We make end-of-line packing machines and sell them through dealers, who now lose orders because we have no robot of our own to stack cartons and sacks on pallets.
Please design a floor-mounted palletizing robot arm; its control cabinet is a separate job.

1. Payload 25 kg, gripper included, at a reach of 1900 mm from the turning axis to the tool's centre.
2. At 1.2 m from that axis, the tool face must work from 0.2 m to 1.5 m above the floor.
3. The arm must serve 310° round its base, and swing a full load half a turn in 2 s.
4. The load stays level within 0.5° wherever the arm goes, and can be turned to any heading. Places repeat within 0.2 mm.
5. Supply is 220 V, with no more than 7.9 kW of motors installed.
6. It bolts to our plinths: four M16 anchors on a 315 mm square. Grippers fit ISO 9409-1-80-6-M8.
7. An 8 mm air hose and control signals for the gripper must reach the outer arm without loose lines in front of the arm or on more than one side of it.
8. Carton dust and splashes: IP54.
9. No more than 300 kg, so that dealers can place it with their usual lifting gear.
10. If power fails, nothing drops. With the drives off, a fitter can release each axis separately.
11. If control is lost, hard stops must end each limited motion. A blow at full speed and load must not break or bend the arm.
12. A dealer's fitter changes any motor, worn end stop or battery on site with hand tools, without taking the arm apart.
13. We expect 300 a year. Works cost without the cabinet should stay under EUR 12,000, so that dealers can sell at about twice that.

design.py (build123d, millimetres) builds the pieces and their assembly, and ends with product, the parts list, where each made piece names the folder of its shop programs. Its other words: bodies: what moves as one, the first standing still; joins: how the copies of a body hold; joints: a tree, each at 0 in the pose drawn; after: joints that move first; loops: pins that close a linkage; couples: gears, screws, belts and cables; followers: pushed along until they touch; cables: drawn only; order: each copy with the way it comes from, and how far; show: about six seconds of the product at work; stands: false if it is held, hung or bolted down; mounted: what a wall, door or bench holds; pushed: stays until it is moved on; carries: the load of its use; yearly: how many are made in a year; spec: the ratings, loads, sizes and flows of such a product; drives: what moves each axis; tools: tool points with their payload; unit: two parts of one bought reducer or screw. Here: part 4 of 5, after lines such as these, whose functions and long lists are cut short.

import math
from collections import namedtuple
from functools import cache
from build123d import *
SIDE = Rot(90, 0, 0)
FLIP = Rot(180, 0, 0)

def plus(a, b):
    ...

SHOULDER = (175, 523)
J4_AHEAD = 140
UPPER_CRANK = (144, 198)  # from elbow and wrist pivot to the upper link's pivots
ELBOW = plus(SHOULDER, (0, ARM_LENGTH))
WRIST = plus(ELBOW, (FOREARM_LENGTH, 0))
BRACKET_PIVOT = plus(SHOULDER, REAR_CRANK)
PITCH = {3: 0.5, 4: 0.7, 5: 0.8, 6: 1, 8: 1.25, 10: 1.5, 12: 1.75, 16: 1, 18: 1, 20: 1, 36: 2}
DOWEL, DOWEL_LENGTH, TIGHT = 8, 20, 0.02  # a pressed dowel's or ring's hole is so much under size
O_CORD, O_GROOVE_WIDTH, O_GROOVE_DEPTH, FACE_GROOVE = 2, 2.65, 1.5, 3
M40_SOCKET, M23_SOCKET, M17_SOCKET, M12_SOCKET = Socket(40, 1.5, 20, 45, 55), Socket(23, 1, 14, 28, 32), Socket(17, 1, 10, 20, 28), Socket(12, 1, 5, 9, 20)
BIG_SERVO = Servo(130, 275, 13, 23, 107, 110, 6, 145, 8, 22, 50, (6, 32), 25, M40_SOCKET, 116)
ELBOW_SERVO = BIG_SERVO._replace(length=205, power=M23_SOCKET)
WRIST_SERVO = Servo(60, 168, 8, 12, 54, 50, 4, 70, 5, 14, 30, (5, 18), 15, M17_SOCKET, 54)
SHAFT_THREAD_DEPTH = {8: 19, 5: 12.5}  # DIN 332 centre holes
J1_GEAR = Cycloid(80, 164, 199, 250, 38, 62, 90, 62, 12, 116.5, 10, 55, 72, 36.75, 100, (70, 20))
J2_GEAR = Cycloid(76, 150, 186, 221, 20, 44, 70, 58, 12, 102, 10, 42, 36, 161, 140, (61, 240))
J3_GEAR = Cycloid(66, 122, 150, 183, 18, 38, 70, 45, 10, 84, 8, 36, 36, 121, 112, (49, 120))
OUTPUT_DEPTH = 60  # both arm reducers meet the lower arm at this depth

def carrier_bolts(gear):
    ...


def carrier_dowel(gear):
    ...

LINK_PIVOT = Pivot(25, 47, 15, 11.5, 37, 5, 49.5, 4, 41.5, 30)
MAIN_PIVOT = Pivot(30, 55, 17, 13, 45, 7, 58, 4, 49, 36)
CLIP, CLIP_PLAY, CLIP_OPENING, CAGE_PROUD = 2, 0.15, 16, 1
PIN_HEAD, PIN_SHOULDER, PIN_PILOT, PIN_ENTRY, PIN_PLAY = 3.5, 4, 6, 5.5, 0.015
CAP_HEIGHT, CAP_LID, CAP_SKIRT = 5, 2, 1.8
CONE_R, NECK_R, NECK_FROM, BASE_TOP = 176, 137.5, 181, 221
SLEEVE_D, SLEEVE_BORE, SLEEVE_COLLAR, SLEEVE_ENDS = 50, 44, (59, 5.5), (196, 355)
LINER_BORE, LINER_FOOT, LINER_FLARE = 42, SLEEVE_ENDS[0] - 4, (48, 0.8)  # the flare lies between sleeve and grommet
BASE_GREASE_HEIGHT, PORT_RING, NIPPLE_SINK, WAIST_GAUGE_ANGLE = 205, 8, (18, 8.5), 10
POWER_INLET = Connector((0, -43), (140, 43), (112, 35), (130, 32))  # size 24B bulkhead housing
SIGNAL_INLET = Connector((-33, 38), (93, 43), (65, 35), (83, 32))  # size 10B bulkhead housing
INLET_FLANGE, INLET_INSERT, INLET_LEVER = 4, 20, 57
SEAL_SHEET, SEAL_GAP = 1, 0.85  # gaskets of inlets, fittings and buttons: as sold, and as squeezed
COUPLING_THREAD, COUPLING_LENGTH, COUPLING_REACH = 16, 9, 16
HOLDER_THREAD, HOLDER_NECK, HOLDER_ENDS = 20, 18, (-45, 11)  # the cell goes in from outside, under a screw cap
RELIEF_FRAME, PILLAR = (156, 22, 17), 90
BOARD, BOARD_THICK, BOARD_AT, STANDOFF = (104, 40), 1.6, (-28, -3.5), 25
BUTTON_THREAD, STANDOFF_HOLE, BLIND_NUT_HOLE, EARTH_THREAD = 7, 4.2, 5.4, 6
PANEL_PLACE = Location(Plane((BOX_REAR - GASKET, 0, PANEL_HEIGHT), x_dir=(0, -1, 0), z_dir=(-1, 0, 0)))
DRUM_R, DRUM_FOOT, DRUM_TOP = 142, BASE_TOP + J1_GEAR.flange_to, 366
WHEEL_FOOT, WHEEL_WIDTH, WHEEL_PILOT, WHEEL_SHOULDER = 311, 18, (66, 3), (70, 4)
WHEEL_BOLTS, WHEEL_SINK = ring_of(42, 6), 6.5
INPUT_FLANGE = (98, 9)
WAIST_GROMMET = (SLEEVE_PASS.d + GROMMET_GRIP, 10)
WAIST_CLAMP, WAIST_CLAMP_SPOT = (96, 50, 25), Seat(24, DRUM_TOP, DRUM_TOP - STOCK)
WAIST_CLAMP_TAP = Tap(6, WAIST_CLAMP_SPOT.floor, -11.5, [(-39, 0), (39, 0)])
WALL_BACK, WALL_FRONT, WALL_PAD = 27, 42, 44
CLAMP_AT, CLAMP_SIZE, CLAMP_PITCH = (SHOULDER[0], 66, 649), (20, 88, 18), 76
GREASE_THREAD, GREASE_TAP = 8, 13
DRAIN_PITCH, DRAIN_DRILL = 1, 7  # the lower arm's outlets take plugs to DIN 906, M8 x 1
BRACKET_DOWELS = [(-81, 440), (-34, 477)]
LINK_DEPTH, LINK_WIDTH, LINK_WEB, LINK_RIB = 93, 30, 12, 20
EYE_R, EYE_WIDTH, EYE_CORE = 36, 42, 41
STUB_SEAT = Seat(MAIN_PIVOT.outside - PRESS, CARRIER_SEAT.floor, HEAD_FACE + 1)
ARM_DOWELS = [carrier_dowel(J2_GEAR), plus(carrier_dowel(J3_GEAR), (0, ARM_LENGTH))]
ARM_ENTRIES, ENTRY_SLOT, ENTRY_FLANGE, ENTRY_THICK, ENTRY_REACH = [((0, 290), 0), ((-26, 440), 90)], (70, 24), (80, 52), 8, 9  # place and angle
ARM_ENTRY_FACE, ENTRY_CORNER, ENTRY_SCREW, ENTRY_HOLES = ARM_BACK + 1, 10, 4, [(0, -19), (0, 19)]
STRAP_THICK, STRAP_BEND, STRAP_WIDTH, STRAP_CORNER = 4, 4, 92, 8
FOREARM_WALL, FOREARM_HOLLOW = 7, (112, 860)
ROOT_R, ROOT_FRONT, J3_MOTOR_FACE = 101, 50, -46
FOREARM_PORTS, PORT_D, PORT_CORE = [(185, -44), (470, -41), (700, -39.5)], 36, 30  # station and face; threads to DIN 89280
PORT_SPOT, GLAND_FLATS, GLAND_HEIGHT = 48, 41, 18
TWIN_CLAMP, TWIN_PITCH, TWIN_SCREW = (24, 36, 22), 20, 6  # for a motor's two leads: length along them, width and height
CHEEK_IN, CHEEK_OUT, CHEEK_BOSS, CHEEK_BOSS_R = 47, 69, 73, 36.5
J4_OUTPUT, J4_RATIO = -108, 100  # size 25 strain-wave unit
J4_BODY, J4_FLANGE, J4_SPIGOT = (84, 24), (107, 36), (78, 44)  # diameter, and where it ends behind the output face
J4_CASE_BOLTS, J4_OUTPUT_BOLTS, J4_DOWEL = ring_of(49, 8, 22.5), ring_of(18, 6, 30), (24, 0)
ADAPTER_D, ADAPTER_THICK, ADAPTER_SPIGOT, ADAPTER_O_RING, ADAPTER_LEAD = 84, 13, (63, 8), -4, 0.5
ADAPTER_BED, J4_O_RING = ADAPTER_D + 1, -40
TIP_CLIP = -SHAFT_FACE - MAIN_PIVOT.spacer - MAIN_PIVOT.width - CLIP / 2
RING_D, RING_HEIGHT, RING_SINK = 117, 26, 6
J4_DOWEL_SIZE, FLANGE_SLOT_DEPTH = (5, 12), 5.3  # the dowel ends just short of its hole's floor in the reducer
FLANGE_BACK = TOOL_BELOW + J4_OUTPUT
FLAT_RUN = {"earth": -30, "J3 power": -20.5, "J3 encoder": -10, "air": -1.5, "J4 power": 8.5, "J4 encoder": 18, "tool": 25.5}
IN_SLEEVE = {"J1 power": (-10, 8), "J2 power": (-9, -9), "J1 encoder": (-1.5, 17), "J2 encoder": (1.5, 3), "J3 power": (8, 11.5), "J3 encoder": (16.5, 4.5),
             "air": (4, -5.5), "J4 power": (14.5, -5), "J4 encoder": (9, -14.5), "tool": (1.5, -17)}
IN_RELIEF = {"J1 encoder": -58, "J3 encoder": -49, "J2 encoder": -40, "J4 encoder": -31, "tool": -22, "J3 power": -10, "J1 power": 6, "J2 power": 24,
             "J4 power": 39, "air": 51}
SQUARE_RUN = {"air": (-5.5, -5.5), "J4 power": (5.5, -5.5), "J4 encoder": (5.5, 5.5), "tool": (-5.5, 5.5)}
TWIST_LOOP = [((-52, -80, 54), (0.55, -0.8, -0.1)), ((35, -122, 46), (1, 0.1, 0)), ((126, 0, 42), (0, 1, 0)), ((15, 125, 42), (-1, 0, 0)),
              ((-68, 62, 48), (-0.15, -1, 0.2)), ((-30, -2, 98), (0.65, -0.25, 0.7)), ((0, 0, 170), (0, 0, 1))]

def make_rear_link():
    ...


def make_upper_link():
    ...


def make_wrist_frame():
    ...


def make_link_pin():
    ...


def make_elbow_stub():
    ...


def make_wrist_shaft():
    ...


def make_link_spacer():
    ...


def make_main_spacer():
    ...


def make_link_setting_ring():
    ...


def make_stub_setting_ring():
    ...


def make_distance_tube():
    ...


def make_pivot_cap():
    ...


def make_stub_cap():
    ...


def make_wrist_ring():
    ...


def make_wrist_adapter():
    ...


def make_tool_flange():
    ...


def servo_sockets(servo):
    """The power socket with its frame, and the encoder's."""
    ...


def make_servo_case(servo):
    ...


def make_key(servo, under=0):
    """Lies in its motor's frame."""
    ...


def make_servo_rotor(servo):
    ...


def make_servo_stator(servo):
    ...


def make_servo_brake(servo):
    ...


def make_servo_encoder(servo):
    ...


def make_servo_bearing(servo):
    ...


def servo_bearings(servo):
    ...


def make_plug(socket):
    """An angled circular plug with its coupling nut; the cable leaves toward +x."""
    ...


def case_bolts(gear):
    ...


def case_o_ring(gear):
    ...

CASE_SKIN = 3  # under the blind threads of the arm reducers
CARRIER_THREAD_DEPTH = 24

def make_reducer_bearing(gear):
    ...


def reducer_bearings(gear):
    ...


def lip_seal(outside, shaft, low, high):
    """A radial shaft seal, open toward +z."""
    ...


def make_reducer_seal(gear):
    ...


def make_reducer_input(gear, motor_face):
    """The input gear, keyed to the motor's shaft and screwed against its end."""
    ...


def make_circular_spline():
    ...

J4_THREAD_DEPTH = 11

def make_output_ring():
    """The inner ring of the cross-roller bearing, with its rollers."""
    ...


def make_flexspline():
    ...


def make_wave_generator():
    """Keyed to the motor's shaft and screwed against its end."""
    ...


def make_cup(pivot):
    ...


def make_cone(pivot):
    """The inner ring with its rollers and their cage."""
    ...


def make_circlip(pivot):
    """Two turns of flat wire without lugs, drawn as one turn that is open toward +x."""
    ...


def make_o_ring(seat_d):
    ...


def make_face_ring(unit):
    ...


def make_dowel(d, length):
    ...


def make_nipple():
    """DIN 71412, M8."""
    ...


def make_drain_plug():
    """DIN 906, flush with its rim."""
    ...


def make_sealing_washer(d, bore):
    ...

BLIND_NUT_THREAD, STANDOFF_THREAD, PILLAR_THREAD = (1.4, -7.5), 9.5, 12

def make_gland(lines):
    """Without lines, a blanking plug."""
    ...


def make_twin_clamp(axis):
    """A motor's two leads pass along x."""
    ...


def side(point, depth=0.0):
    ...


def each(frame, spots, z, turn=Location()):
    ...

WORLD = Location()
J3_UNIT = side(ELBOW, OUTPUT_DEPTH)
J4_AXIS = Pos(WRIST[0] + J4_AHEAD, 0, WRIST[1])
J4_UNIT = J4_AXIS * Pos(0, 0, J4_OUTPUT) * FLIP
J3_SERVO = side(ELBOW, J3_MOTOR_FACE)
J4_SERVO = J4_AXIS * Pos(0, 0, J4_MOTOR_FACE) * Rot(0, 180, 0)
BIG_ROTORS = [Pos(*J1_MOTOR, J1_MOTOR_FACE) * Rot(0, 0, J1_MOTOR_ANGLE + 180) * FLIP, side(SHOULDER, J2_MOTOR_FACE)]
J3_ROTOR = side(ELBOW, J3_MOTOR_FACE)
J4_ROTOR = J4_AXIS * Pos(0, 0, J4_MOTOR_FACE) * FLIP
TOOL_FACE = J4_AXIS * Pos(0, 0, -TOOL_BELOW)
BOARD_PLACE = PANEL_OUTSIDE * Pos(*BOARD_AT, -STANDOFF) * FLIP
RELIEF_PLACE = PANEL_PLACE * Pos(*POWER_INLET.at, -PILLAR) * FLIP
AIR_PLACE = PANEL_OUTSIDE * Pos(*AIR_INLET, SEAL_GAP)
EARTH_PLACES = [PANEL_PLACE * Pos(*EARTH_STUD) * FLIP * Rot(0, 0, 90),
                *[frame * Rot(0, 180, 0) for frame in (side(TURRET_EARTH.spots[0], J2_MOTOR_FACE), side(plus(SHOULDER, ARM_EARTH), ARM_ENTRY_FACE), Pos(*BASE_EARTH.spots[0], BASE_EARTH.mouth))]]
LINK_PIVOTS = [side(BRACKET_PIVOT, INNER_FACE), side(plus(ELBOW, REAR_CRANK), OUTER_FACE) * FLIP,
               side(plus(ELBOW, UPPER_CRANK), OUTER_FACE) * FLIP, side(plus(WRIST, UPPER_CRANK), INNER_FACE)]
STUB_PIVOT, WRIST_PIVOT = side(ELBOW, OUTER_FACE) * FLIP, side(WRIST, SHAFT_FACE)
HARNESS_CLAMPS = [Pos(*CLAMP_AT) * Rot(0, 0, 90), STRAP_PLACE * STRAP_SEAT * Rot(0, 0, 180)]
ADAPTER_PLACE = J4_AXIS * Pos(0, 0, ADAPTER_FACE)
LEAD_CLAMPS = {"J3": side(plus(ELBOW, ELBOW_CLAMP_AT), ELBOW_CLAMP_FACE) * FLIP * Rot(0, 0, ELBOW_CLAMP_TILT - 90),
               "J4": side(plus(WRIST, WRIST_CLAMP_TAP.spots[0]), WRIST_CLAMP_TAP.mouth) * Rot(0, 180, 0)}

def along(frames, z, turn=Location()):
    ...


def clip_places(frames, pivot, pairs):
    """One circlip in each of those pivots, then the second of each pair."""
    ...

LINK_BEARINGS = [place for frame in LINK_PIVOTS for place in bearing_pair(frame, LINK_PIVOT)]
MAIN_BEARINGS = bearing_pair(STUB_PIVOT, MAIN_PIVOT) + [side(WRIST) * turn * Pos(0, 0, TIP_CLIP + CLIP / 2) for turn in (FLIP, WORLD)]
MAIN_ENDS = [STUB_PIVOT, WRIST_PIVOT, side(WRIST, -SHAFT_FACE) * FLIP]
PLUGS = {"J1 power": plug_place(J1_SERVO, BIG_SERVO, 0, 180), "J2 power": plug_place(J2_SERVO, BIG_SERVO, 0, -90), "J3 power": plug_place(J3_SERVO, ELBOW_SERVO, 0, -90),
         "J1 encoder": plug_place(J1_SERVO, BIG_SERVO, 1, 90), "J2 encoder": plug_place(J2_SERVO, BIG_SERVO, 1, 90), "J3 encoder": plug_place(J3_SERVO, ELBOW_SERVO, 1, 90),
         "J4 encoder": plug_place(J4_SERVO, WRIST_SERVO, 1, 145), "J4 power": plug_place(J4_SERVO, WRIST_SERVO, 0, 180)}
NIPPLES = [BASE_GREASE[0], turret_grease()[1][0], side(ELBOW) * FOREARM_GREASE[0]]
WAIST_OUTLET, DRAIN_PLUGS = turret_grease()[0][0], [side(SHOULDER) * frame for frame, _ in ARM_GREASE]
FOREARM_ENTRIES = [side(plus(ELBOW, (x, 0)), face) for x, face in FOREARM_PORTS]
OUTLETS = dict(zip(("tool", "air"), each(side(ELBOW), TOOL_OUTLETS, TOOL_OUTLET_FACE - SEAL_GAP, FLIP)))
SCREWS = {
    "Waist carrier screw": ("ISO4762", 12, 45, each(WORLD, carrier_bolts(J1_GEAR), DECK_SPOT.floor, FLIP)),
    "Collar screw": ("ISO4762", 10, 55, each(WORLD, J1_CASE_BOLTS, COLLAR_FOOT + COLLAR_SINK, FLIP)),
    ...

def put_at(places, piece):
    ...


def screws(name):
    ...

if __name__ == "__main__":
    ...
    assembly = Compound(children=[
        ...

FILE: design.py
        *put_at([J3_UNIT * p for p in reducer_bearings(J3_GEAR)], make_reducer_bearing(J3_GEAR)),  # J3 main bearing
        J3_UNIT * make_reducer_seal(J3_GEAR),  # J3 oil seal-1
        J3_UNIT * make_reducer_input(J3_GEAR, J3_MOTOR_FACE),  # J3 reducer input-1
        J3_UNIT * Pos(0, 0, case_o_ring(J3_GEAR)) * make_o_ring(J3_GEAR.body),  # J3 O-ring-1
        J3_UNIT * Pos(0, 0, O_GROOVE_DEPTH - O_CORD / 2) * make_face_ring(J3_GEAR),  # J3 face ring-1
        J3_SERVO * make_servo_case(ELBOW_SERVO),  # Elbow motor case-1
        J3_SERVO * make_servo_stator(ELBOW_SERVO),  # Elbow motor stator-1
        J3_ROTOR * make_servo_rotor(ELBOW_SERVO),  # Elbow motor rotor-1
        J3_SERVO * make_servo_brake(ELBOW_SERVO),  # Elbow motor brake-1
        J3_SERVO * make_servo_encoder(ELBOW_SERVO),  # Elbow motor encoder-1
        *put_at([J3_SERVO * p for p in servo_bearings(ELBOW_SERVO)], make_servo_bearing(ELBOW_SERVO)),  # Elbow motor bearing
        FOREARM_ENTRIES[0] * Pos(0, 0, -SEAL_GAP) * make_gland(SQUARE_RUN),  # Forearm cable entry-1
        FOREARM_ENTRIES[1] * Pos(0, 0, -SEAL_GAP) * make_gland([]),  # Blanking plug-1
        FOREARM_ENTRIES[2] * Pos(0, 0, -SEAL_GAP) * make_gland(["J4 power", "J4 encoder"]),  # Wrist cable entry-1
        *put_at(along(FOREARM_ENTRIES, -SEAL_GAP / 2), make_sealing_washer(GLAND_FLATS, PORT_D)),  # Gland seal
        LEAD_CLAMPS["J3"] * make_twin_clamp("J3"),  # Elbow lead clamp-1
        # Wrist
        side(WRIST) * make_wrist_frame(),  # Wrist frame-1
        ADAPTER_PLACE * make_wrist_adapter(),  # Wrist adapter-1
        ADAPTER_PLACE * Pos(0, 0, ADAPTER_O_RING) * make_o_ring(ADAPTER_SPIGOT[0]),  # Adapter O-ring-1
        LEAD_CLAMPS["J4"] * make_twin_clamp("J4"),  # Wrist lead clamp-1
        J4_AXIS * Pos(0, 0, J4_OUTPUT + J4_BODY[1] - RING_HEIGHT) * make_wrist_ring(),  # Wrist ring-1
        TOOL_FACE * make_tool_flange(),  # Tool flange-1
        J4_UNIT * make_circular_spline(),  # Circular spline-1
        J4_UNIT * make_output_ring(),  # Output ring-1
        J4_UNIT * make_flexspline(),  # Flexspline-1
        J4_UNIT * make_wave_generator(),  # Wave generator-1
        J4_UNIT * Pos(0, 0, J4_O_RING) * make_o_ring(J4_SPIGOT[0]),  # J4 O-ring-1
        J4_SERVO * make_servo_case(WRIST_SERVO),  # Wrist motor case-1
        J4_SERVO * make_servo_stator(WRIST_SERVO),  # Wrist motor stator-1
        J4_ROTOR * make_servo_rotor(WRIST_SERVO),  # Wrist motor rotor-1
        J4_SERVO * make_servo_brake(WRIST_SERVO),  # Wrist motor brake-1
        J4_SERVO * make_servo_encoder(WRIST_SERVO),  # Wrist motor encoder-1
        *put_at([J4_SERVO * p for p in servo_bearings(WRIST_SERVO)], make_servo_bearing(WRIST_SERVO)),  # Wrist motor bearing
        J4_ROTOR * make_key(WRIST_SERVO),  # Wrist motor key-1
        J4_SERVO * Pos(0, 0, O_GROOVE_DEPTH - O_CORD / 2) * make_face_ring(WRIST_SERVO),  # Wrist motor O-ring-1
        TOOL_FACE * Pos(*J4_DOWEL, FLANGE_BACK - FLANGE_SLOT_DEPTH) * make_dowel(*J4_DOWEL_SIZE),  # Flange dowel-1
        # Links and their pivots
        side(BRACKET_PIVOT, LINK_DEPTH) * Rot(0, 0, 90) * make_rear_link(),  # Rear link-1
        side(plus(ELBOW, UPPER_CRANK), LINK_DEPTH) * make_upper_link(),  # Upper link-1
        *put_at(along(LINK_PIVOTS, -PIN_ENTRY), make_link_pin()),  # Link pin
        *put_at(LINK_PIVOTS, make_link_spacer()),  # Link spacer
        *put_at(LINK_BEARINGS, make_cup(LINK_PIVOT)),  # Link bearing cup
        *put_at(LINK_BEARINGS, make_cone(LINK_PIVOT)),  # Link bearing cone
        *put_at(clip_places(LINK_PIVOTS, LINK_PIVOT, LINK_PIVOTS), make_circlip(LINK_PIVOT)),  # Link circlip
        *put_at(along(LINK_PIVOTS, LINK_PIVOT.spacer + LINK_PIVOT.width), make_link_setting_ring()),  # Link setting ring
        *put_at(along(LINK_PIVOTS, LINK_PIVOT.spacer - LINK_PIVOT.seal), lip_seal(LINK_PIVOT.outside, LINK_PIVOT.collar, 0, LINK_PIVOT.seal)),  # Link seal
        *put_at([*along(LINK_PIVOTS, EYE_WIDTH + 1 + CAP_LID, FLIP), side(WRIST, CHEEK_BOSS + CAP_LID) * FLIP], make_pivot_cap()),  # Pivot cap
        STUB_PIVOT * Pos(0, 0, -PIN_ENTRY) * make_elbow_stub(),  # Elbow stub-1
        side(ELBOW, STUB_SEAT.mouth) * make_stub_cap(),  # Stub cap-1
        WRIST_PIVOT * Pos(0, 0, -PIN_ENTRY) * make_wrist_shaft(),  # Wrist shaft-1
        side(WRIST, -TIP_CLIP - CLIP / 2) * make_distance_tube(),  # Distance tube-1
        *put_at(MAIN_ENDS[:2], make_main_spacer()),  # Main spacer
        *put_at(MAIN_BEARINGS, make_cup(MAIN_PIVOT)),  # Main bearing cup
        *put_at(MAIN_BEARINGS, make_cone(MAIN_PIVOT)),  # Main bearing cone
        *put_at(clip_places(MAIN_ENDS, MAIN_PIVOT, [STUB_PIVOT]), make_circlip(MAIN_PIVOT)),  # Main circlip
        STUB_PIVOT * Pos(0, 0, MAIN_PIVOT.spacer + MAIN_PIVOT.width) * make_stub_setting_ring(),  # Stub setting ring-1
        *put_at(along(MAIN_ENDS, MAIN_PIVOT.spacer - MAIN_PIVOT.seal), lip_seal(MAIN_PIVOT.outside, MAIN_PIVOT.collar, 0, MAIN_PIVOT.seal)),  # Main seal
        # Plugs, dowels and screws
        *put_at(list(PLUGS.values())[:2], make_plug(BIG_SERVO.power)),  # Power plug
        PLUGS["J3 power"] * make_plug(ELBOW_SERVO.power),  # Elbow power plug-1
        *put_at(list(PLUGS.values())[3:7], make_plug(M12_SOCKET)),  # Small plug
        PLUGS["J4 power"] * make_plug(WRIST_SERVO.power),  # Wrist power plug-1
        *put_at(NIPPLES, make_nipple()),  # Grease nipple
        *put_at(DRAIN_PLUGS, make_drain_plug()),  # Drain plug
        *put_at(each(WORLD, [carrier_dowel(J1_GEAR)], BASE_TOP - DOWEL_LENGTH / 2) + each(side(SHOULDER), ARM_DOWELS, OUTPUT_DEPTH - DOWEL_LENGTH / 2) + each(SIDE, BRACKET_DOWELS, WALL_PAD - DOWEL_LENGTH / 2), make_dowel(DOWEL, DOWEL_LENGTH)),  # Dowel
        *screws("Waist carrier screw"),  # Waist carrier screw
        *screws("Collar screw"),  # Collar screw
        *screws("Centre gear screw"),  # Centre gear screw
        *screws("Pinion screw"),  # Pinion screw
        *screws("Input screw"),  # Input screw
        *screws("Wave generator screw"),  # Wave generator screw
        *screws("Motor screw"),  # Motor screw
        *screws("Elbow motor screw"),  # Elbow motor screw
        *screws("Wrist motor screw"),  # Wrist motor screw
        *screws("Shoulder case screw"),  # Shoulder case screw
        *screws("Shoulder carrier screw"),  # Shoulder carrier screw
        *screws("Elbow case screw"),  # Elbow case screw
        *screws("Elbow carrier screw"),  # Elbow carrier screw
        *screws("Bracket screw"),  # Bracket screw
        *screws("Link pin screw"),  # Link pin screw
        *screws("Wrist link screw"),  # Wrist link screw
        *screws("Buffer screw"),  # Buffer screw
        *screws("Adapter screw"),  # Adapter screw
        *screws("Stub screw"),  # Stub screw
        *screws("Wrist shaft screw"),  # Wrist shaft screw
        *screws("Wrist ring screw"),  # Wrist ring screw
        *screws("Flange screw"),  # Flange screw
        *screws("Clamp screw"),  # Clamp screw
        *screws("Waist clamp screw"),  # Waist clamp screw
        *screws("Lead clamp screw"),  # Lead clamp screw
        *screws("Entry screw"),  # Entry screw
        *screws("Grease plug"),  # Grease plug
        *screws("Plate screw"),  # Plate screw
        *screws("Floor screw"),  # Floor screw
        *screws("Inlet screw"),  # Inlet screw
        *screws("Board screw"),  # Board screw
        *screws("Relief screw"),  # Relief screw
        *screws("Earth screw"),  # Earth screw
    ])


# ---- Names of copies
def nth(name, *numbers):
    return [f"{name}-{k}" for k in numbers]


def every(name, count=None):
    return nth(name, *range(1, (count or len(SCREWS[name][3])) + 1))


def firsts(*names):
    return [f"{name}-1" for name in names]


def stator_side(motor, k=1):
    """What stands still in a motor."""
    return [f"{motor} {part}-{k}" for part in ("case", "stator", "brake", "encoder")] + nth(f"{motor} bearing", 2 * k - 1, 2 * k)


def case_side(axis):
    return firsts(f"{axis} reducer case", f"{axis} oil seal") + every(f"{axis} main bearing", 2)


def carrier_side(axis):
    return firsts(f"{axis} reducer carrier") + every(f"{axis} reducer disc", 2) + every(f"{axis} reducer crank", 3)


def pin_screw(k):
    return f"Link pin screw-{k}" if k < 4 else "Wrist link screw-1"


def pin_side(k):
    """What stands still with the pin of link pivot k."""
    return nth("Link pin", k) + [pin_screw(k)] + nth("Link spacer", k) + nth("Link setting ring", k) + nth("Link bearing cone", 2 * k - 1, 2 * k)


def eye_side(k):
    return nth("Link circlip", k, k + 4) + nth("Link seal", k) + nth("Pivot cap", k) + nth("Link bearing cup", 2 * k - 1, 2 * k)


# ---- Pieces
RED, GREY, DARK = "#d22121 paint", "#c2c2c2 paint", "#3e3e3e paint"


def thread(d, start, end, male=False, pitch=None):
    return {"male": male, "d": d, "pitch": pitch or PITCH[d], "from": list(start), "to": list(end)}


def made(name, material, finish):
    return {name: {"folder": name.lower().replace(" ", "_"), "material": material, "finish": finish}}


def bought(what, material, finish, grams, **more):
    return {"bought": what, "material": material, "finish": finish, "grams": grams, **more}


def servo_pieces(name, what, servo, grams):
    sockets = [thread(s.d, frame.position, (frame * Pos(0, 0, s.length)).position, True, s.pitch) for s, frame in servo_sockets(servo)]
    shaft = [thread(servo.bolt, (0, 0, servo.shaft_length), (0, 0, servo.shaft_length - SHAFT_THREAD_DEPTH[servo.bolt]))]
    return {f"{name} case": bought(what, "aluminium", DARK, grams[0], threads=sockets), f"{name} stator": bought(what, "copper", "copper", grams[1]),
            f"{name} rotor": bought(what, "steel", "steel", grams[2], threads=shaft), f"{name} brake": bought(what, "steel", "zinc steel", grams[3]),
            f"{name} encoder": bought(what, "PBT-GF30", "green plastic", grams[4]), f"{name} bearing": bought(what, "steel", "steel", grams[5])}

def reducer_pieces(axis, what, gear, grams):
    hollow, face = gear is J1_GEAR, BASE_TOP - WHEEL_FOOT
    case = [thread(gear.case_bolt, (*p, -gear.flange_to), (*p, -gear.flange_from - CASE_SKIN)) for p in case_bolts(gear) if not hollow]
    carrier = [thread(gear.bolt, (*p, 0), (*p, -CARRIER_THREAD_DEPTH)) for p in carrier_bolts(gear) if hollow]
    flange = [thread(6, (*p, face), (*p, face + INPUT_FLANGE[1])) for p in WHEEL_BOLTS if hollow]
    return {f"{axis} reducer case": bought(what, "steel", RED if gear is J3_GEAR else GREY, grams[0], threads=case), f"{axis} reducer carrier": bought(what, "steel", "steel", grams[1], threads=carrier),
            f"{axis} reducer disc": bought(what, "steel", "blackened steel", grams[2]), f"{axis} reducer crank": bought(what, "steel", "steel", grams[3]),
            f"{axis} main bearing": bought(what, "steel", "chrome", grams[4]), f"{axis} oil seal": bought(what, "rubber FKM", "brown rubber", grams[5]),
            f"{axis} reducer input": bought(what, "steel", "steel", grams[6], threads=flange),
            f"{axis} O-ring": {"bought": f"ORING {gear.body - 3}x{O_CORD}", "material": "rubber NBR"},
            f"{axis} face ring": {"bought": f"ORING {gear.face_ring}x{O_CORD}", "material": "rubber NBR"}}


def plug_piece(what, socket, finish, grams):
    return bought(f"M{socket.d} angled {what}", "zinc", finish, grams, threads=[thread(socket.d, (0, 0, 0.5), (0, 0, socket.length), pitch=socket.pitch)])


def gland_piece(what, grams):
    return bought(what, "PA6", "black plastic", grams, threads=[thread(PORT_D, (0, 0, 0), (0, 0, FOREARM_WALL + 1), True)])


STRAIN_WAVE = "strain wave reducer unit size 25, 100:1, 67 N m, with cross-roller output bearing"
SEALED_BEARING = "ball bearing 6813-2RS, 65 x 85 x 10, sealed on both sides and greased for life"
PIECES = {
    **made("Base", "cast iron", RED), **made("Turret", "ductile iron", GREY), **made("Collar", "ductile iron", GREY), **made("Rear bracket", "ductile iron", RED),
    **made("Lower arm", "aluminium A356", RED), **made("Forearm", "aluminium A356", RED), **made("Wrist frame", "aluminium A356", RED),
    **made("Elbow plate", "ductile iron", RED), **made("Rear link", "ductile iron", RED), **made("Upper link", "ductile iron", RED),
    **made("Wrist ring", "aluminium 6061-T6", RED), **made("Tool flange", "steel C45", "blackened steel"),
    **made("Pinion", "case-hardening steel 16MnCr5", "steel"), **made("Centre gear", "case-hardening steel 16MnCr5", "steel"),
    **made("Pinion washer", "steel C45", "blackened steel"), **made("Cable sleeve", "steel C45", "blackened steel"),
    **made("Link pin", "alloy steel 42CrMo4", "steel"), **made("Elbow stub", "alloy steel 42CrMo4", "steel"), **made("Wrist shaft", "alloy steel 42CrMo4", "steel"),
    **made("Link spacer", "steel C45", "blackened steel"), **made("Main spacer", "steel C45", "blackened steel"), **made("Distance tube", "steel C45", "steel"),
    **made("Pivot cap", "aluminium 6061-T6", RED), **made("Stub cap", "aluminium 6061-T6", "aluminium"),
    **made("Connector plate", "mild steel S235", "zinc steel"), **made("Floor cover", "mild steel S235", "zinc steel"),
    **made("Plate gasket", "foam", "black rubber"), **made("Floor gasket", "foam", "black rubber"),  # closed-cell NBR sponge
    **made("Brake board", "FR4", "green plastic"),
    **made("Harness bracket", "mild steel S235", "zinc steel"), **made("Waist stop", "steel C45", "blackened steel"), **made("Wrist adapter", "aluminium 6061-T6", "aluminium"),
    **made("Link setting ring", "steel C45", "steel"), **made("Stub setting ring", "steel C45", "steel"),
    **servo_pieces("Main motor", "AC servo motor 130 frame, 220 V 3 kW, 9.55 N m at 3000 rpm, 24 V brake 15 N m, 17-bit absolute encoder, thermal protector", BIG_SERVO, (3700, 5300, 3000, 1650, 90, 130)),
    **servo_pieces("Elbow motor", "AC servo motor 130 frame, 220 V 1.5 kW, 4.77 N m at 3000 rpm, 24 V brake 15 N m, 17-bit absolute encoder, thermal protector", ELBOW_SERVO, (2800, 2700, 1700, 1650, 90, 130)),
    **servo_pieces("Wrist motor", "AC servo motor 60 frame, 220 V 400 W, 1.27 N m at 3000 rpm, 24 V brake 1.5 N m, 17-bit absolute encoder, thermal protector", WRIST_SERVO, (480, 550, 330, 330, 50, 30)),
    **reducer_pieces("J1", "hollow cycloidal reducer size 100C, 36.75:1, 980 N m", J1_GEAR, (7200, 6400, 1650, 300, 400, 60, 700)),
    **reducer_pieces("J2", "cycloidal reducer size 125N, 161:1, 1225 N m", J2_GEAR, (5000, 4400, 1300, 280, 350, 50, 450)),
    **reducer_pieces("J3", "cycloidal reducer size 60N, 121:1, 600 N m", J3_GEAR, (2900, 3000, 800, 200, 250, 40, 400)),
    "Circular spline": bought(STRAIN_WAVE, "steel", "steel", 900),
    "Output ring": bought(STRAIN_WAVE, "steel", "steel", 280, threads=[thread(6, (*p, 0), (*p, -J4_THREAD_DEPTH)) for p in J4_OUTPUT_BOLTS]),
    "Flexspline": bought(STRAIN_WAVE, "steel", "blackened steel", 80),
    "Wave generator": bought(STRAIN_WAVE, "steel", "steel", 240),
    "Motor key": bought("parallel key DIN 6885 A 6 x 6 x 32", "steel", "steel", 9),
    "Wrist motor key": bought("parallel key DIN 6885 A 5 x 5 x 18", "steel", "steel", 3),
    "Motor O-ring": {"bought": f"ORING {BIG_SERVO.face_ring}x{O_CORD}", "material": "rubber NBR"},
    "Wrist motor O-ring": {"bought": f"ORING {WRIST_SERVO.face_ring}x{O_CORD}", "material": "rubber NBR"},
    "Small O-ring": {"bought": f"ORING {SLEEVE_D - 3}x{O_CORD}", "material": "rubber NBR"},
    "J4 O-ring": {"bought": f"ORING {J4_SPIGOT[0] - 3}x{O_CORD}", "material": "rubber NBR"},
    "Adapter O-ring": {"bought": f"ORING {ADAPTER_SPIGOT[0] - 3}x{O_CORD}", "material": "rubber NBR"},
    "Port ring": {"bought": f"ORING {PORT_RING}x{O_CORD}", "material": "rubber NBR"},
    "Sleeve liner": bought("PTFE tube 42 x 44, cut to length and flared at one end", "PTFE", "white plastic", 48),
    "Gear bearing inner": bought(SEALED_BEARING, "steel", "steel", 60),
    "Gear bearing outer": bought(SEALED_BEARING, "steel", "steel", 70),
    "Sleeve seal": bought("radial shaft seal 50 x 65 x 8, with dust lip, packed with grease between its lips", "rubber FKM", "brown rubber", 18),
    "Link bearing cup": bought("taper roller bearing 32005", "steel", "chrome", 40), "Link bearing cone": bought("taper roller bearing 32005", "steel", "steel", 75),
    "Main bearing cup": bought("taper roller bearing 32006", "steel", "chrome", 55), "Main bearing cone": bought("taper roller bearing 32006", "steel", "steel", 115),
    "Link circlip": bought("spiral circlip for a bore, without lugs, 47 x 2", "spring steel", "blackened steel", 9, flexible=True),
    "Main circlip": bought("spiral circlip for a bore, without lugs, 55 x 2", "spring steel", "blackened steel", 12, flexible=True),
    "Link seal": bought("radial shaft seal SD 37 x 47 x 4, with dust lip", "rubber NBR", "black rubber", 4),
    "Main seal": bought("radial shaft seal SD 45 x 55 x 4, with dust lip", "rubber NBR", "black rubber", 5),
    "Buffer": bought("polyurethane stop block 30 x 20 x 24, 60 Shore D, with a bonded steel face", "TPU", "black rubber", 25),
    "Shoulder buffer": bought("polyurethane stop block 44 x 27 x 30, 60 Shore D, with a bonded steel face 10 thick", "TPU", "black rubber", 120),
    "Elbow buffer": bought("polyurethane stop block 36 x 34 x 32, 70 Shore A", "TPU", "black rubber", 45),
    "Waist pad": bought("polyurethane stop block 38 x 34 x 64, 60 Shore D", "TPU", "black rubber", 95),
    "Drain plug": bought("socket screw plug DIN 906 M8 x 1, taper thread, set with sealing thread lock", "steel", "zinc steel", 3, threads=[thread(GREASE_THREAD, (0, 0, -0.5), (0, 0, -8.5), True, DRAIN_PITCH)]),
    "Grease nipple": bought("grease nipple DIN 71412 M8", "steel", "zinc steel", 5, threads=[thread(GREASE_THREAD, (0, 0, 0), (0, 0, -6), True)]),
    "Power inlet": bought("heavy-duty connector size 24B, bulkhead housing, two levers, keyed modular insert 500 V: 70 A for J1 and J2, 40 A for J3, 16 A for J4 and the brakes", "aluminium", "grey paint", 330),
    "Signal inlet": bought("heavy-duty connector size 10B, bulkhead housing, keyed 42-pin insert 10 A", "aluminium", "grey paint", 210),
    "Power inlet gasket": bought("flange gasket for a size 24B housing", "rubber NBR", "black rubber", 2.5),
    "Signal inlet gasket": bought("flange gasket for a size 10B housing", "rubber NBR", "black rubber", 2),
    "Button seal": bought("sealing washer 7 x 10 x 1", "rubber NBR", "black rubber", 0.05),
    "Power plug": plug_piece("power plug, keyed, 8-pin 630 V 70 A", M40_SOCKET, "nickel", 420),
    "Elbow power plug": plug_piece("power plug, keyed, 8-pin 630 V 30 A", M23_SOCKET, "nickel", 130),
    "Wrist power plug": plug_piece("power plug, keyed, 7-pin 630 V 14 A", M17_SOCKET, DARK, 60),
    "Small plug": plug_piece("plug, keyed, shielded, 8-pin 30 V 2 A", M12_SOCKET, DARK, 25),
    "Air coupling": bought("bulkhead push-in fitting for 8 mm hose, M16 x 1", "brass", "nickel", 30, threads=[thread(COUPLING_THREAD, (0, 0, 0), (0, 0, -COUPLING_LENGTH), True)]),
    "Tool socket": bought("M12 panel socket, keyed, 8-pin 24 V 2 A, M16 x 1", "brass", "nickel", 25, threads=[thread(COUPLING_THREAD, (0, 0, 0), (0, 0, -COUPLING_LENGTH), True)]),
    "Coupling nut": bought("lock nut M16 x 1", "brass", "nickel", 4, threads=[thread(COUPLING_THREAD, (0, 0, 0), (0, 0, 4))]),
    "Fitting seal": bought("sealing washer 16 x 21 x 1", "rubber NBR", "black rubber", 0.2),
    "Limiter ring": bought("distance ring 5.3 x 8 x 2", "steel", "zinc steel", 0.4),
    "Inlet nut": bought("blind self-clinching nut M4", "steel", "zinc steel", 3, threads=[thread(4, *[(0, 0, z) for z in BLIND_NUT_THREAD])]),
    "Standoff": bought(f"blind self-clinching standoff M3 x {STANDOFF}", "steel", "zinc steel", 2, threads=[thread(3, (0, 0, STANDOFF), (0, 0, STANDOFF - STANDOFF_THREAD))]),
    "Pillar": bought(f"hexagon pillar M5 x {PILLAR}", "steel", "zinc steel", 35, threads=[thread(5, (0, 0, 0), (0, 0, PILLAR_THREAD)), thread(5, (0, 0, PILLAR), (0, 0, PILLAR - PILLAR_THREAD))]),
    "Pillar stud": {"bought": "STUD M5x12"},
    "Brake button": bought("push button, momentary, IP67, 24 V 3 A, M7 x 0.75", "PA6", "black plastic", 4, threads=[thread(BUTTON_THREAD, (0, 0, -1), (0, 0, 3), True, 0.75)]),
    "Button guard": bought("guard collar for a push button, with panel nut M7 x 0.75", "brass", "nickel", 9, threads=[thread(BUTTON_THREAD, (0, 0, 0), (0, 0, 2), pitch=0.75)]),
    "Lock washer": bought("toothed lock washer DIN 6798 A 6.4", "spring steel", "zinc steel", 0.3),
    "Battery holder": bought("panel-mount battery holder, IP67, for one AA cell, M20 x 1", "PA6", "black plastic", 9,
                             threads=[thread(HOLDER_THREAD, (0, 0, 0), (0, 0, -COUPLING_LENGTH), True), thread(HOLDER_NECK, (0, 0, 4), (0, 0, HOLDER_ENDS[1]), True)]),
    "Battery cap": bought("screw cap of the battery holder, with seal and spring contact", "PA6", "black plastic", 3, threads=[thread(HOLDER_NECK, (0, 0, 4), (0, 0, HOLDER_ENDS[1]))]),
    "Holder nut": bought("lock nut M20 x 1", "brass", "nickel", 6, threads=[thread(HOLDER_THREAD, (0, 0, 0), (0, 0, 4))]),
    "Holder seal": bought("sealing washer 20 x 24 x 1", "rubber NBR", "black rubber", 0.2),
    "Battery": bought("lithium thionyl chloride primary cell AA, 3.6 V", "steel", "purple plastic", 18),
    "Earth stud": {"bought": "STUD M6x12"}, "Earth nut": {"bought": "ISO4032 M6"}, "Earth lug": bought("ring terminal M6 for 4 mm2", "copper", "tin", 3),
    # Clamps, frames, glands and the grommet are split, and close round their lines; they are drawn in one piece
    "Relief frame": bought("cable entry frame with strain relief for ten lines", "PA6", "black plastic", 55),
    "Harness clamp": bought("cable clamp block for seven lines", "PA6", "black plastic", 25),
    "Waist cable entry": bought("cable entry grommet 52 for ten lines", "rubber EPDM", "black rubber", 20),
    "Waist clamp": bought("cable clamp block for ten lines", "PA6", "black plastic", 90),
    "Elbow lead clamp": bought("twin cable clamp for 12 and 6 mm", "PA6", "black plastic", 16),
    "Wrist lead clamp": bought("twin cable clamp for 9.5 and 6 mm", "PA6", "black plastic", 17),
    "Arm cable entry": bought("cable entry frame 70 x 24, IP54, with strain relief for seven lines", "PA6", "black plastic", 45),
    "Forearm cable entry": gland_piece("cable gland M36 x 2 with strain relief for four lines", 30),
    "Wrist cable entry": gland_piece("cable gland M36 x 2 with strain relief for two lines", 30),
    "Blanking plug": gland_piece("blanking plug M36 x 2", 15),
    "Gland seal": bought("sealing washer 36 x 41 x 1", "rubber NBR", "black rubber", 0.4),
    "Dowel": {"bought": f"ISO2338 {DOWEL}x{DOWEL_LENGTH}"}, "Flange dowel": {"bought": "ISO2338 {}x{}".format(*J4_DOWEL_SIZE)},
    **{name: {"bought": f"{kind} M{d}x{length}"} for name, (kind, d, length, _) in SCREWS.items()},
}

BODIES = {
    "base": firsts("Base") + carrier_side("J1"),
    "turret": firsts("Turret", "Collar", "Rear bracket", "J1 O-ring", "J2 O-ring", "Gear bearing outer", "Sleeve seal", "Waist cable entry", "Waist clamp", "Harness clamp", "Grease plug") + case_side("J1") + case_side("J2")
    + stator_side("Main motor", 1) + stator_side("Main motor", 2) + every("Motor screw") + every("Collar screw") + every("Shoulder case screw") + every("Bracket screw")
    + ["Earth lug-2", "Lock washer-2", "Earth screw-1", "Grease nipple-2"] + every("Clamp screw", 2) + every("Waist clamp screw") + pin_side(1) + nth("Dowel", 4, 5)
    + [c for name in ("Motor O-ring", "Power plug", "Small plug") for c in nth(name, 1, 2)],
    "waist stop": firsts("Waist stop"),
    "J1 input": firsts("J1 reducer input", "Centre gear", "Gear bearing inner") + every("Centre gear screw"),
    "J1 rotor": firsts("Main motor rotor", "Motor key", "Pinion", "Pinion washer", "Pinion screw"),
    "J2 rotor": ["Main motor rotor-2", "Motor key-2", "J2 reducer input-1", "Input screw-1"],
    "lower arm": firsts("Lower arm", "Main seal", "Stub cap", "J2 face ring", "J3 face ring") + nth("Main circlip", 1, 4) + carrier_side("J2") + carrier_side("J3") + every("Shoulder carrier screw") + every("Elbow carrier screw")
    + nth("Main bearing cup", 1, 2) + nth("Dowel", 2, 3) + every("Arm cable entry", 2) + every("Entry screw") + every("Buffer", 2) + every("Buffer screw", 3) + every("Drain plug", 2)
    + firsts("Shoulder buffer", "Harness bracket") + nth("Clamp screw", 3, 4) + ["Harness clamp-2", "Earth lug-3", "Lock washer-3", "Earth screw-2"],
    "forearm": firsts("Forearm", "J3 O-ring", "Forearm cable entry", "Blanking plug", "Wrist cable entry", "Tool socket", "Elbow power plug", "Elbow lead clamp", "Lead clamp screw")
    + every("Gland seal", 3) + case_side("J3") + stator_side("Elbow motor")
    + every("Elbow case screw") + every("Elbow motor screw") + nth("Main bearing cup", 3, 4) + nth("Main circlip", 2, 3) + nth("Main seal", 2, 3) + nth("Air coupling", 2) + nth("Fitting seal", 2, 3)
    + [f"{name}-3" for name in ("Motor O-ring", "Small plug", "Grease nipple")],
    "J3 rotor": ["Elbow motor rotor-1", "Motor key-3", "J3 reducer input-1", "Input screw-2"],
    "elbow plate": firsts("Elbow plate", "Elbow stub", "Stub screw", "Main spacer", "Stub setting ring", "Elbow buffer") + ["Buffer screw-4"] + nth("Main bearing cone", 1, 2) + pin_side(2) + pin_side(3),
    "rear link": firsts("Rear link") + eye_side(1) + eye_side(2),
    "upper link": firsts("Upper link") + eye_side(3) + eye_side(4),
    "wrist": firsts("Wrist frame", "Wrist ring", "Circular spline", "Wrist shaft", "Wrist shaft screw", "Distance tube", "J4 O-ring", "Wrist power plug") + stator_side("Wrist motor") + every("Wrist motor screw") + every("Wrist ring screw")
    + firsts("Wrist adapter", "Adapter O-ring", "Wrist lead clamp") + every("Adapter screw") + ["Lead clamp screw-2", "Main spacer-2", "Pivot cap-5", "Wrist motor O-ring-1", "Small plug-4"] + nth("Main bearing cone", 3, 4) + pin_side(4),
    "J4 rotor": firsts("Wrist motor rotor", "Wrist motor key", "Wave generator", "Wave generator screw"),
    "flange": firsts("Tool flange", "Output ring", "Flexspline", "Flange dowel") + every("Flange screw"),
}


def pressed(into, *copies):
    return [[copy, into, "press"] for group in copies for copy in group]


CLINCHED = every("Inlet nut", 8) + every("Standoff", 4) + every("Pillar stud", 2) + firsts("Earth stud")
JOINS = [
    *pressed("Turret-1", firsts("Sleeve seal", "Waist cable entry"), nth("Dowel", 4, 5)),
    *pressed("Cable sleeve-1", firsts("Sleeve liner")),
    *pressed("Connector plate-1", CLINCHED),  # clinched
    *pressed("Centre gear-1", firsts("Gear bearing inner")),
    *pressed("Main motor rotor-1", nth("Motor key", 1)), *pressed("Main motor rotor-2", nth("Motor key", 2)),
    *pressed("Elbow motor rotor-1", nth("Motor key", 3)), *pressed("Wrist motor rotor-1", firsts("Wrist motor key")),
    *pressed("Lower arm-1", nth("Main bearing cup", 1, 2), firsts("Main seal", "Stub cap")),
    *pressed("Forearm-1", nth("Main bearing cup", 3, 4), nth("Main seal", 2, 3)),
    *pressed("Rear link-1", eye_side(1)[2:], eye_side(2)[2:]), *pressed("Upper link-1", eye_side(3)[2:], eye_side(4)[2:]),
    *pressed("Wrist frame-1", nth("Pivot cap", 5)),
]

# ---- Order of assembly
UP, DOWN, NEAR, FAR, FRONT, BACK = [0, 0, 1], [0, 0, -1], [0, -1, 0], [0, 1, 0], [1, 0, 0], [-1, 0, 0]


def put(copies, way=None, travel=None):
    return {"put": [copies] if isinstance(copies, str) else copies, **({"from": way, "travel": travel} if way else {})}


def group(name, *steps):
    return {"group": name, "steps": list(steps)}


def outward(frame):
    return list(Plane(frame).z_dir)


def taper_bearing(kind, k, way):
    return put([f"{kind} bearing cup-{k}", f"{kind} bearing cone-{k}"], way, 60)


def eye_steps(k):
    out = outward(LINK_PIVOTS[k - 1])
    back = [-v for v in out]
    return [put(f"Link circlip-{k}", out, 40), put(f"Link circlip-{k + 4}", out, 40), taper_bearing("Link", 2 * k, out), put(f"Link setting ring-{k}", back, 40), taper_bearing("Link", 2 * k - 1, back),
            put(f"Link seal-{k}", back, 20), put(f"Link spacer-{k}", back, 20)]


def pin_steps(k):
    out = outward(LINK_PIVOTS[k - 1])
    return [put(f"Link pin-{k}", out, 60), put(pin_screw(k), out, 80), put(f"Pivot cap-{k}", out, 15)]


def earth_steps(k):
    return [put(copy, outward(EARTH_PLACES[k - 1]), 30) for copy in (f"Earth lug-{k}", f"Lock washer-{k}", f"Earth screw-{k - 1}")]


def reducer_unit(axis, *more):
    return put(case_side(axis) + carrier_side(axis) + firsts(*more))


def motor_steps(motor, k, key, rotor):
    return [put(stator_side(motor, k) + [f"{motor} rotor-{k}"]), put(key, list(Plane(rotor).x_dir), 15)]


ORDER = [
    group("waist gearing", reducer_unit("J1", "J1 reducer input"), put("J1 O-ring-1", UP, 40), put("Centre gear-1", UP, 30), put(every("Centre gear screw"), UP, 40),
          put(firsts("Gear bearing inner", "Gear bearing outer"), UP, 20)),
    group("waist", put("Turret-1"), put("Sleeve seal-1", DOWN, 90), put("@waist gearing", DOWN, 90), put("Collar-1", DOWN, 80), put(every("Collar screw"), DOWN, 90),
          put(nth("Dowel", 4, 5), NEAR, 30), put("Rear bracket-1", NEAR, 130), put(every("Bracket screw"), FAR, 45)),
    group("sleeve", put("Cable sleeve-1"), put("Sleeve liner-1", UP, 170), put("Small O-ring-1", DOWN, 20)),
    group("shoulder gearing", reducer_unit("J2"), put("J2 O-ring-1", FAR, 70)),
    group("elbow gearing", reducer_unit("J3"), put("J3 O-ring-1", FAR, 70)),
    group("arm", put("Lower arm-1"), put("Main circlip-4", NEAR, 40), put("Main circlip-1", NEAR, 40), taper_bearing("Main", 1, NEAR), put("Stub setting ring-1", FAR, 40), taper_bearing("Main", 2, FAR),
          put("Main seal-1", NEAR, 20), put("Main spacer-1", NEAR, 20), put("Elbow stub-1", FAR, 70), put("Elbow plate-1", NEAR, 40), put("Stub screw-1", FAR, 80), put("Stub cap-1", FAR, 20),
          put(every("Buffer", 2) + firsts("Shoulder buffer", "Elbow buffer"), FAR, 45), put(every("Buffer screw", 4), FAR, 55), put(nth("Dowel", 2, 3), FAR, 20),
          put("Harness bracket-1", FAR, 20), put(every("Arm cable entry", 2), FAR, 170), put(every("Entry screw"), FAR, 170),
          *[put(f"Drain plug-{k}", outward(frame), 12) for k, frame in enumerate(DRAIN_PLUGS, 1)],
          put(firsts("J2 face ring", "J3 face ring"), FAR, 20), *earth_steps(3),
          put("@shoulder gearing", FAR, 30), put(every("Shoulder carrier screw"), FAR, 110), put("@elbow gearing", FAR, 30), put(every("Elbow carrier screw"), FAR, 90)),
    group("waist motor", *motor_steps("Main motor", 1, "Motor key-1", BIG_ROTORS[0]), put("Pinion-1", DOWN, 60), put("Pinion washer-1", DOWN, 10), put("Pinion screw-1", DOWN, 30)),
    group("shoulder motor", *motor_steps("Main motor", 2, "Motor key-2", BIG_ROTORS[1]), put("J2 reducer input-1", NEAR, 60), put("Input screw-1", NEAR, 70)),
    group("elbow motor", *motor_steps("Elbow motor", 1, "Motor key-3", J3_ROTOR), put("J3 reducer input-1", NEAR, 60), put("Input screw-2", NEAR, 70)),
    group("adapter", put("Wrist adapter-1"), put("Wrist motor O-ring-1", UP, 10), put("Adapter O-ring-1", DOWN, 30)),
    group("wrist motor", *motor_steps("Wrist motor", 1, "Wrist motor key-1", J4_ROTOR), put("@adapter", DOWN, 40), put(every("Wrist motor screw"), UP, 190),
          put("Wave generator-1", DOWN, 50), put("Wave generator screw-1", DOWN, 50)),
    group("forearm", put("Forearm-1"), put("Main circlip-2", FAR, 40), taper_bearing("Main", 3, FAR), put("Distance tube-1", NEAR, 70), put("Main circlip-3", NEAR, 40),
          taper_bearing("Main", 4, NEAR), put("Main seal-2", FAR, 20), put("Main seal-3", NEAR, 20), put("Main spacer-2", FAR, 20), put(nth("Fitting seal", 2, 3) + every("Gland seal", 3), FAR, 20),
          put(firsts("Forearm cable entry", "Blanking plug", "Wrist cable entry", "Tool socket") + ["Air coupling-2"], FAR, 30)),
    group("wrist gearing", put(firsts("Circular spline", "Output ring", "Flexspline")), put("J4 O-ring-1", UP, 20)),
    group("tool flange", put("Tool flange-1"), put("Flange dowel-1", UP, 20)),
    group("wrist", put("Wrist frame-1"), put("@wrist gearing", DOWN, 70), put("Wrist ring-1", DOWN, 40), put(every("Wrist ring screw"), DOWN, 60), put("@tool flange", DOWN, 30),
          put(every("Flange screw"), DOWN, 40), {"put": ["@wrist motor"], "path": [[0, 0, 90], [0, 130, 0]]}, put(every("Adapter screw"), UP, 190)),
    group("rear link", put("Rear link-1"), *eye_steps(1), *eye_steps(2)),
    group("upper link", put("Upper link-1"), *eye_steps(3), *eye_steps(4)),
    group("connector plate", put("Connector plate-1"), put(CLINCHED[:8], FRONT, 15), put(CLINCHED[8:], BACK, 35),
          put(firsts("Power inlet gasket", "Signal inlet gasket", "Fitting seal", "Holder seal"), BACK, 10), put(firsts("Power inlet", "Signal inlet", "Air coupling", "Battery holder"), BACK, 55),
          put(firsts("Coupling nut", "Holder nut"), FRONT, 50),
          put(every("Inlet screw"), BACK, 40), put(every("Button seal", 4), FRONT, 10), put(every("Brake button", 4), FRONT, 30), put(every("Button guard", 4), BACK, 20),
          put("Earth lug-1", FRONT, 30), put("Lock washer-1", FRONT, 30), put("Earth nut-1", FRONT, 30),
          put("Battery-1", BACK, 60), put("Battery cap-1", BACK, 15), put("Brake board-1", FRONT, 20), put(every("Board screw"), FRONT, 20),
          put(every("Pillar", 2), FRONT, 30), put("Relief frame-1", FRONT, 20), put(every("Relief screw"), FRONT, 30),
          put("Plate gasket-1", FRONT, 130), put(every("Limiter ring", 8), FRONT, 20)),
    group("floor cover", put("Floor cover-1"), put("Floor gasket-1", UP, 20), put(nth("Limiter ring", *range(9, 15)), UP, 20)),
    put("Base-1"), put("@sleeve", UP, 60), put(firsts("Dowel", "J1 face ring", "Port ring", "Waist stop") + every("Waist pad", 2), UP, 150), put(nth("Buffer screw", 5, 6), UP, 60),
    put("@waist", UP, 170), put(every("Waist carrier screw"), DOWN, 260), *earth_steps(4),
    put("@arm", NEAR, 220), put(every("Shoulder case screw"), FAR, 200), *earth_steps(2),
    put("Motor O-ring-2", FAR, 180), put("@shoulder motor", FAR, 180), put(nth("Motor screw", 5, 6, 7, 8), FAR, 300),
    put("Motor O-ring-1", UP, 360), put("@waist motor", UP, 360), put(nth("Motor screw", 1, 2, 3, 4), UP, 300),
    *[{"put": [copy], "path": [[0, 0, 12], [-300, 0, 0]]} for copy in firsts("Waist cable entry", "Waist clamp")], put(every("Waist clamp screw"), UP, 350),
    put("Harness clamp-1", FAR, 330), put(every("Clamp screw", 2), UP, 45), put("Harness clamp-2", FAR, 30), put(nth("Clamp screw", 3, 4), FRONT, 45),
    put("@forearm", FAR, 120), put(every("Elbow case screw"), FAR, 100), put("Motor O-ring-3", FAR, 30), put("@elbow motor", FAR, 110), put(every("Elbow motor screw"), FAR, 240),
    put("@wrist", FRONT, 120), put("Wrist shaft-1", NEAR, 140), put("Wrist shaft screw-1", NEAR, 150), put("Pivot cap-5", NEAR, 15),
    put("@rear link", BACK, 120), *pin_steps(1), *pin_steps(2), put("@upper link", UP, 120), *pin_steps(3), *pin_steps(4),
    *[put(copy, outward(frame), 25) for copy, frame in zip(every("Power plug", 2) + firsts("Elbow power plug") + every("Small plug", 4) + firsts("Wrist power plug"), PLUGS.values())],
    *[put(copy, outward(frame), 20) for copy, frame in zip(every("Grease nipple", 3) + every("Grease plug"), [*NIPPLES, WAIST_OUTLET])],
    put(firsts("Elbow lead clamp", "Wrist lead clamp"), FAR, 20), put(every("Lead clamp screw"), FAR, 45),
    put("@connector plate", BACK, 130), put(every("Plate screw"), BACK, 25), put("@floor cover", DOWN, 20), put(every("Floor screw"), DOWN, 25),
]

# ---- Harness
# Rails, all from the cabinet, whose two-channel stop circuit cuts the drives and drops the brakes:
#   220 V AC from drives 1 to 4, by the power inlet: J1 and J2 motors 14 A (42 A peak, 4 mm2), J3 7 A (21 A peak, 1.5 mm2), J4 2.8 A (8.4 A peak, 0.75 mm2)
#   24 V DC, 4 A, by the power inlet: each drive's brake output (0.8 A; J4 0.3 A) in that motor's power cable, and the brake board (fused at 3 A), whose buttons feed the same cores;
#     the outputs switch the plus side, and the board's suppressors let a brake close in about 25 ms
#     a key switch in the cabinet feeds the board only while the drives are off, and the arms are slung before a brake is let go
#   5 V DC, 0.2 A from each drive's encoder input, by the signal inlet and that motor's encoder cable; 3.6 V from the battery, by the board, keeps the turn counts
#   24 V DC, 2 A from the controller's I/O, by the signal inlet and the tool cable to the forearm's socket; air at 6 bar beside it
#   Earth: power inlet to the base's own earth screw, by a wire that stays on while the plate is off, and to the plate's stud; a core in each power cable to its motor,
#     which sits on a bare face of turret, forearm or wrist; a wire from the turret, in the harness over the shoulder, to the lower arm
# The lines are rated for robots, 180 degrees of twist a metre and moving bends of 7.5 diameters, and are clamped on both sides of every joint
# They are pulled with their contacts crimped on, and the plugs' housings are fitted afterwards
INSERT_END = -INLET_INSERT
SHOULDER_SLACK, SHOULDER_BEND = 330, 100  # how far the shoulder's loop stands off the centre plane, and its radius
NICHE_RUN, CLAMP_BEND = 3, 48  # the middle of the flat run in the niche, and the radius on which its thickest line turns into the clamp
ELBOW_SLACK = {line: 315 - u for line, u in FLAT_RUN.items()}  # how far each line's loop stands off the centre plane
ELBOW_SIDE = {line: 30 if "J3" in line else 0 for line in FLAT_RUN}  # and ahead of its clamp


def at(body, frame, way=(0, 0, 1)):
    """A cable's point at a frame's origin, heading along a way given in that frame."""
    return [body, list(frame.position), list((frame * Pos(*way)).position - frame.position)]


def from_inlet(inlet, x, y=0, way=-1):
    return at("base", PANEL_PLACE * Pos(*plus(inlet.at, (x, y)), INSERT_END), (0, 0, way))


def into_plug(line, body):
    axis, lead = line.split()
    socket = M12_SOCKET if lead == "encoder" else {"J3": ELBOW_SERVO, "J4": WRIST_SERVO}.get(axis, BIG_SERVO).power
    return at(body, PLUGS[line] * Pos(socket.reach, 0, socket.height), (-1, 0, 0))


def through_clamp(line, body, way):
    axis, lead = line.split()
    y = TWIN_PITCH / 2 * (1 if lead == "power" else -1)
    return [at(body, LEAD_CLAMPS[axis] * Pos(way * end * TWIN_CLAMP[0] / 2, y, TWIN_CLAMP[2] / 2), (way, 0, 0)) for end in (-1, 1)]


def round_the_base(line):
    """The line keeps its place in the bundle, from the sleeve backward."""
    points, place, before = [], Vector(*IN_SLEEVE[line]), Vector(*UP)
    for middle, way in TWIST_LOOP[::-1]:
        if before.cross(Vector(way)).length:
            place = place.rotate(Axis((0, 0, 0), before.cross(Vector(way))), before.get_angle(Vector(way)))
        points.insert(0, ["base", list(Vector(middle) + place), list(way)])
        before = Vector(way)
    return points


def up_the_sleeve(line):
    starts = {**{f"J{k} power": from_inlet(POWER_INLET, IN_RELIEF[f"J{k} power"]) for k in (1, 2, 3, 4)},
              **{f"J{k} encoder": from_inlet(SIGNAL_INLET, x) for k, x in zip((1, 2, 3, 4), (-16, 0, -8, 8))},
              "tool": from_inlet(SIGNAL_INLET, 16), "air": at("base", AIR_PLACE * Pos(0, 0, -COUPLING_REACH), (0, 0, -1))}
    x, y = IN_SLEEVE[line]
    relief = [at("base", RELIEF_PLACE * Pos(IN_RELIEF[line], 0, z)) for z in (0, RELIEF_FRAME[2])]
    return [starts[line], *relief, *round_the_base(line), ["base", [x, y, LINER_FOOT], UP],
            ["turret", [x, y, DRUM_TOP - WAIST_GROMMET[1]], UP], ["turret", [x, y, WAIST_CLAMP_TAP.mouth + WAIST_CLAMP[2] + 2], UP]]


def round_the_motor(out, z, behind):
    """From the niche, round the back of the waist motor."""
    return [["turret", [-62, 20 - out, z], BACK], ["turret", [-115 - out, 75, z], FAR], ["turret", [-115 - out, behind - 60, z], FAR], ["turret", [-55 - out, behind, z], FRONT]]


def slack_loop(u):
    """Behind the lower arm, from the shoulder's clamp to the arm's entry; long enough for all of J2."""
    x, z = plus(SHOULDER, ARM_ENTRIES[0][0])
    y, z = SHOULDER_SLACK - SHOULDER_BEND, (z + CLAMP_AT[2] + CLAMP_SIZE[2] / 2) / 2
    return [["turret", [x + u, y, z - SHOULDER_BEND], FAR], ["turret", [x + u, SHOULDER_SLACK, z], UP], ["turret", [x + u, y, z + SHOULDER_BEND], NEAR]]

def over_the_shoulder(line):
    u, clamp_z = FLAT_RUN[line], CLAMP_AT[2] + CLAMP_SIZE[2] / 2
    (x0, z0), (x1, z1) = (plus(SHOULDER, entry) for entry, _ in ARM_ENTRIES)
    mouth, wall, bend = ENTRY_THICK + 2 - ARM_ENTRY_FACE, -ARM_ENTRY_FACE - ENTRY_REACH, 40
    inside = wall - bend
    rise = SHOULDER[0] - (clamp_z - SHOULDER[1])
    turn = plus(CLAMP_AT, (FLAT_RUN["J3 power"] - CLAMP_BEND, FLAT_RUN["J3 power"] - CLAMP_BEND - CLAMP_SIZE[0] / 2 - u))
    return [["turret", [rise - 10, NICHE_RUN - u, SHOULDER[1]], [0.2, 0, 1]], ["turret", [rise + 20, NICHE_RUN - u, 602], [0.6, 0, 0.8]], ["turret", [*turn, clamp_z - 6], [0.9, 0, 0.4]],
            *[at("turret", HARNESS_CLAMPS[0] * Pos(end * CLAMP_SIZE[0] / 2, -u, CLAMP_SIZE[2] / 2), (1, 0, 0)) for end in (-1, 1)],
            *slack_loop(u), ["lower arm", [x0 + u, mouth, z0], NEAR], ["lower arm", [x0 + u, wall, z0], NEAR], ["lower arm", [x0 + u, inside, z0 + bend], UP],
            ["lower arm", [x0 + u, inside, z1 + u - bend - 10], UP], ["lower arm", [x1, wall + STRAP_THICK, z1 + u], FAR], ["lower arm", [x1, mouth + STRAP_THICK, z1 + u], FAR]]


def past_the_forearm(line):
    """Along the bracket and through its clamp, and up in a loop that is long enough for all of J3."""
    u = FLAT_RUN[line]
    clamp = [at("lower arm", HARNESS_CLAMPS[1] * Pos(end * CLAMP_SIZE[0] / 2, -u, CLAMP_SIZE[2] / 2), (-1, 0, 0)) for end in (1, -1)]
    x, _, z = clamp[1][1]
    return [*over_the_shoulder(line), *clamp, ["lower arm", [x + ELBOW_SIDE[line], ELBOW_SLACK[line], z + 105 - u], UP]]


def to_the_elbow_motor(line):
    x, z = ELBOW
    power = line == "J3 power"
    rise = ["forearm", [x + 60, 105 - 15 * power, z - 64 - 5 * power], [0.85, -0.35, 0.4]]
    over = ["forearm", [x + 128, 128, z + 76], [-0.7, 0.65, 0.25]] if power else ["forearm", [x + 80, 208, z + 62], [-0.4, 1, 0]]
    return [rise, *through_clamp(line, "forearm", 1), over, into_plug(line, "forearm")]


def into_the_forearm(line):
    u, v = SQUARE_RUN[line]
    x, face = FOREARM_PORTS[0]
    x, z = ELBOW[0] + x + u, ELBOW[1] + v
    return [["forearm", [ELBOW[0] + 58 - v, 130 + u, ELBOW[1] - 68 + v], [0.7, -0.1, 0.7]], ["forearm", [x - 45, 115 + u, z], FRONT], ["forearm", [x, GLAND_HEIGHT + 2 - face, z], NEAR],
            ["forearm", [x, -face - FOREARM_WALL, z], NEAR], ["forearm", [x + 40 - u, u - 3, z], FRONT]]


def to_the_outlet(line):
    tail = OUTLETS[line] * Pos(0, 0, -COUPLING_REACH)
    x, y, z = tail.position
    return [["forearm", [x - 34, y - 34, z], FRONT], at("forearm", tail)]


def to_the_wrist(line):
    u, v = SQUARE_RUN[line]
    x, face = FOREARM_PORTS[2]
    x, z, out = ELBOW[0] + x + u, ELBOW[1] + v, 26 * (line == "J4 encoder")
    return [["forearm", [x - 35, -3, z], FRONT], ["forearm", [x, -face - FOREARM_WALL, z], FAR], ["forearm", [x, GLAND_HEIGHT + 2 - face, z], FAR],
            ["forearm", [x + 115, 170 + v, z + 8], FRONT], *through_clamp(line, "wrist", -1),
            ["wrist", [WRIST[0] + J4_AHEAD + out, 72, WRIST[1] + 10], [0, -0.4, 1]], into_plug(line, "wrist")]


def board_wire(x, y):
    """Where a lead stands on its plug on the brake board."""
    return at("base", BOARD_PLACE * Pos(x, y, 10))


def behind_plate(x, y, depth, way):
    return at("base", PANEL_PLACE * Pos(x, y, -depth), way)


def from_lug(body, k):
    return at(body, EARTH_PLACES[k] * Pos(19, 0, 3), (1, 0, 0))


def reverse(point):
    return [point[0], point[1], [-v for v in point[2]]]


ROUTES = {
    "J1 power": [*round_the_motor(0, 445, 213), into_plug("J1 power", "turret")],
    "J2 power": [*round_the_motor(17, 450, 245), into_plug("J2 power", "turret")],
    "J1 encoder": [*round_the_motor(-6, 465, 180)[:3], ["turret", [-50, 195, 530], UP], ["turret", [-42, 195, 590], UP], into_plug("J1 encoder", "turret")],
    "J2 encoder": [*round_the_motor(10, 465, 290), into_plug("J2 encoder", "turret")],
    **{line: [*past_the_forearm(line), *to_the_elbow_motor(line)] for line in ("J3 power", "J3 encoder")},
    **{line: [*past_the_forearm(line), *into_the_forearm(line), *to_the_wrist(line)] for line in ("J4 power", "J4 encoder")},
    **{line: [*past_the_forearm(line), *into_the_forearm(line), *to_the_outlet(line)] for line in ("tool", "air")},
}
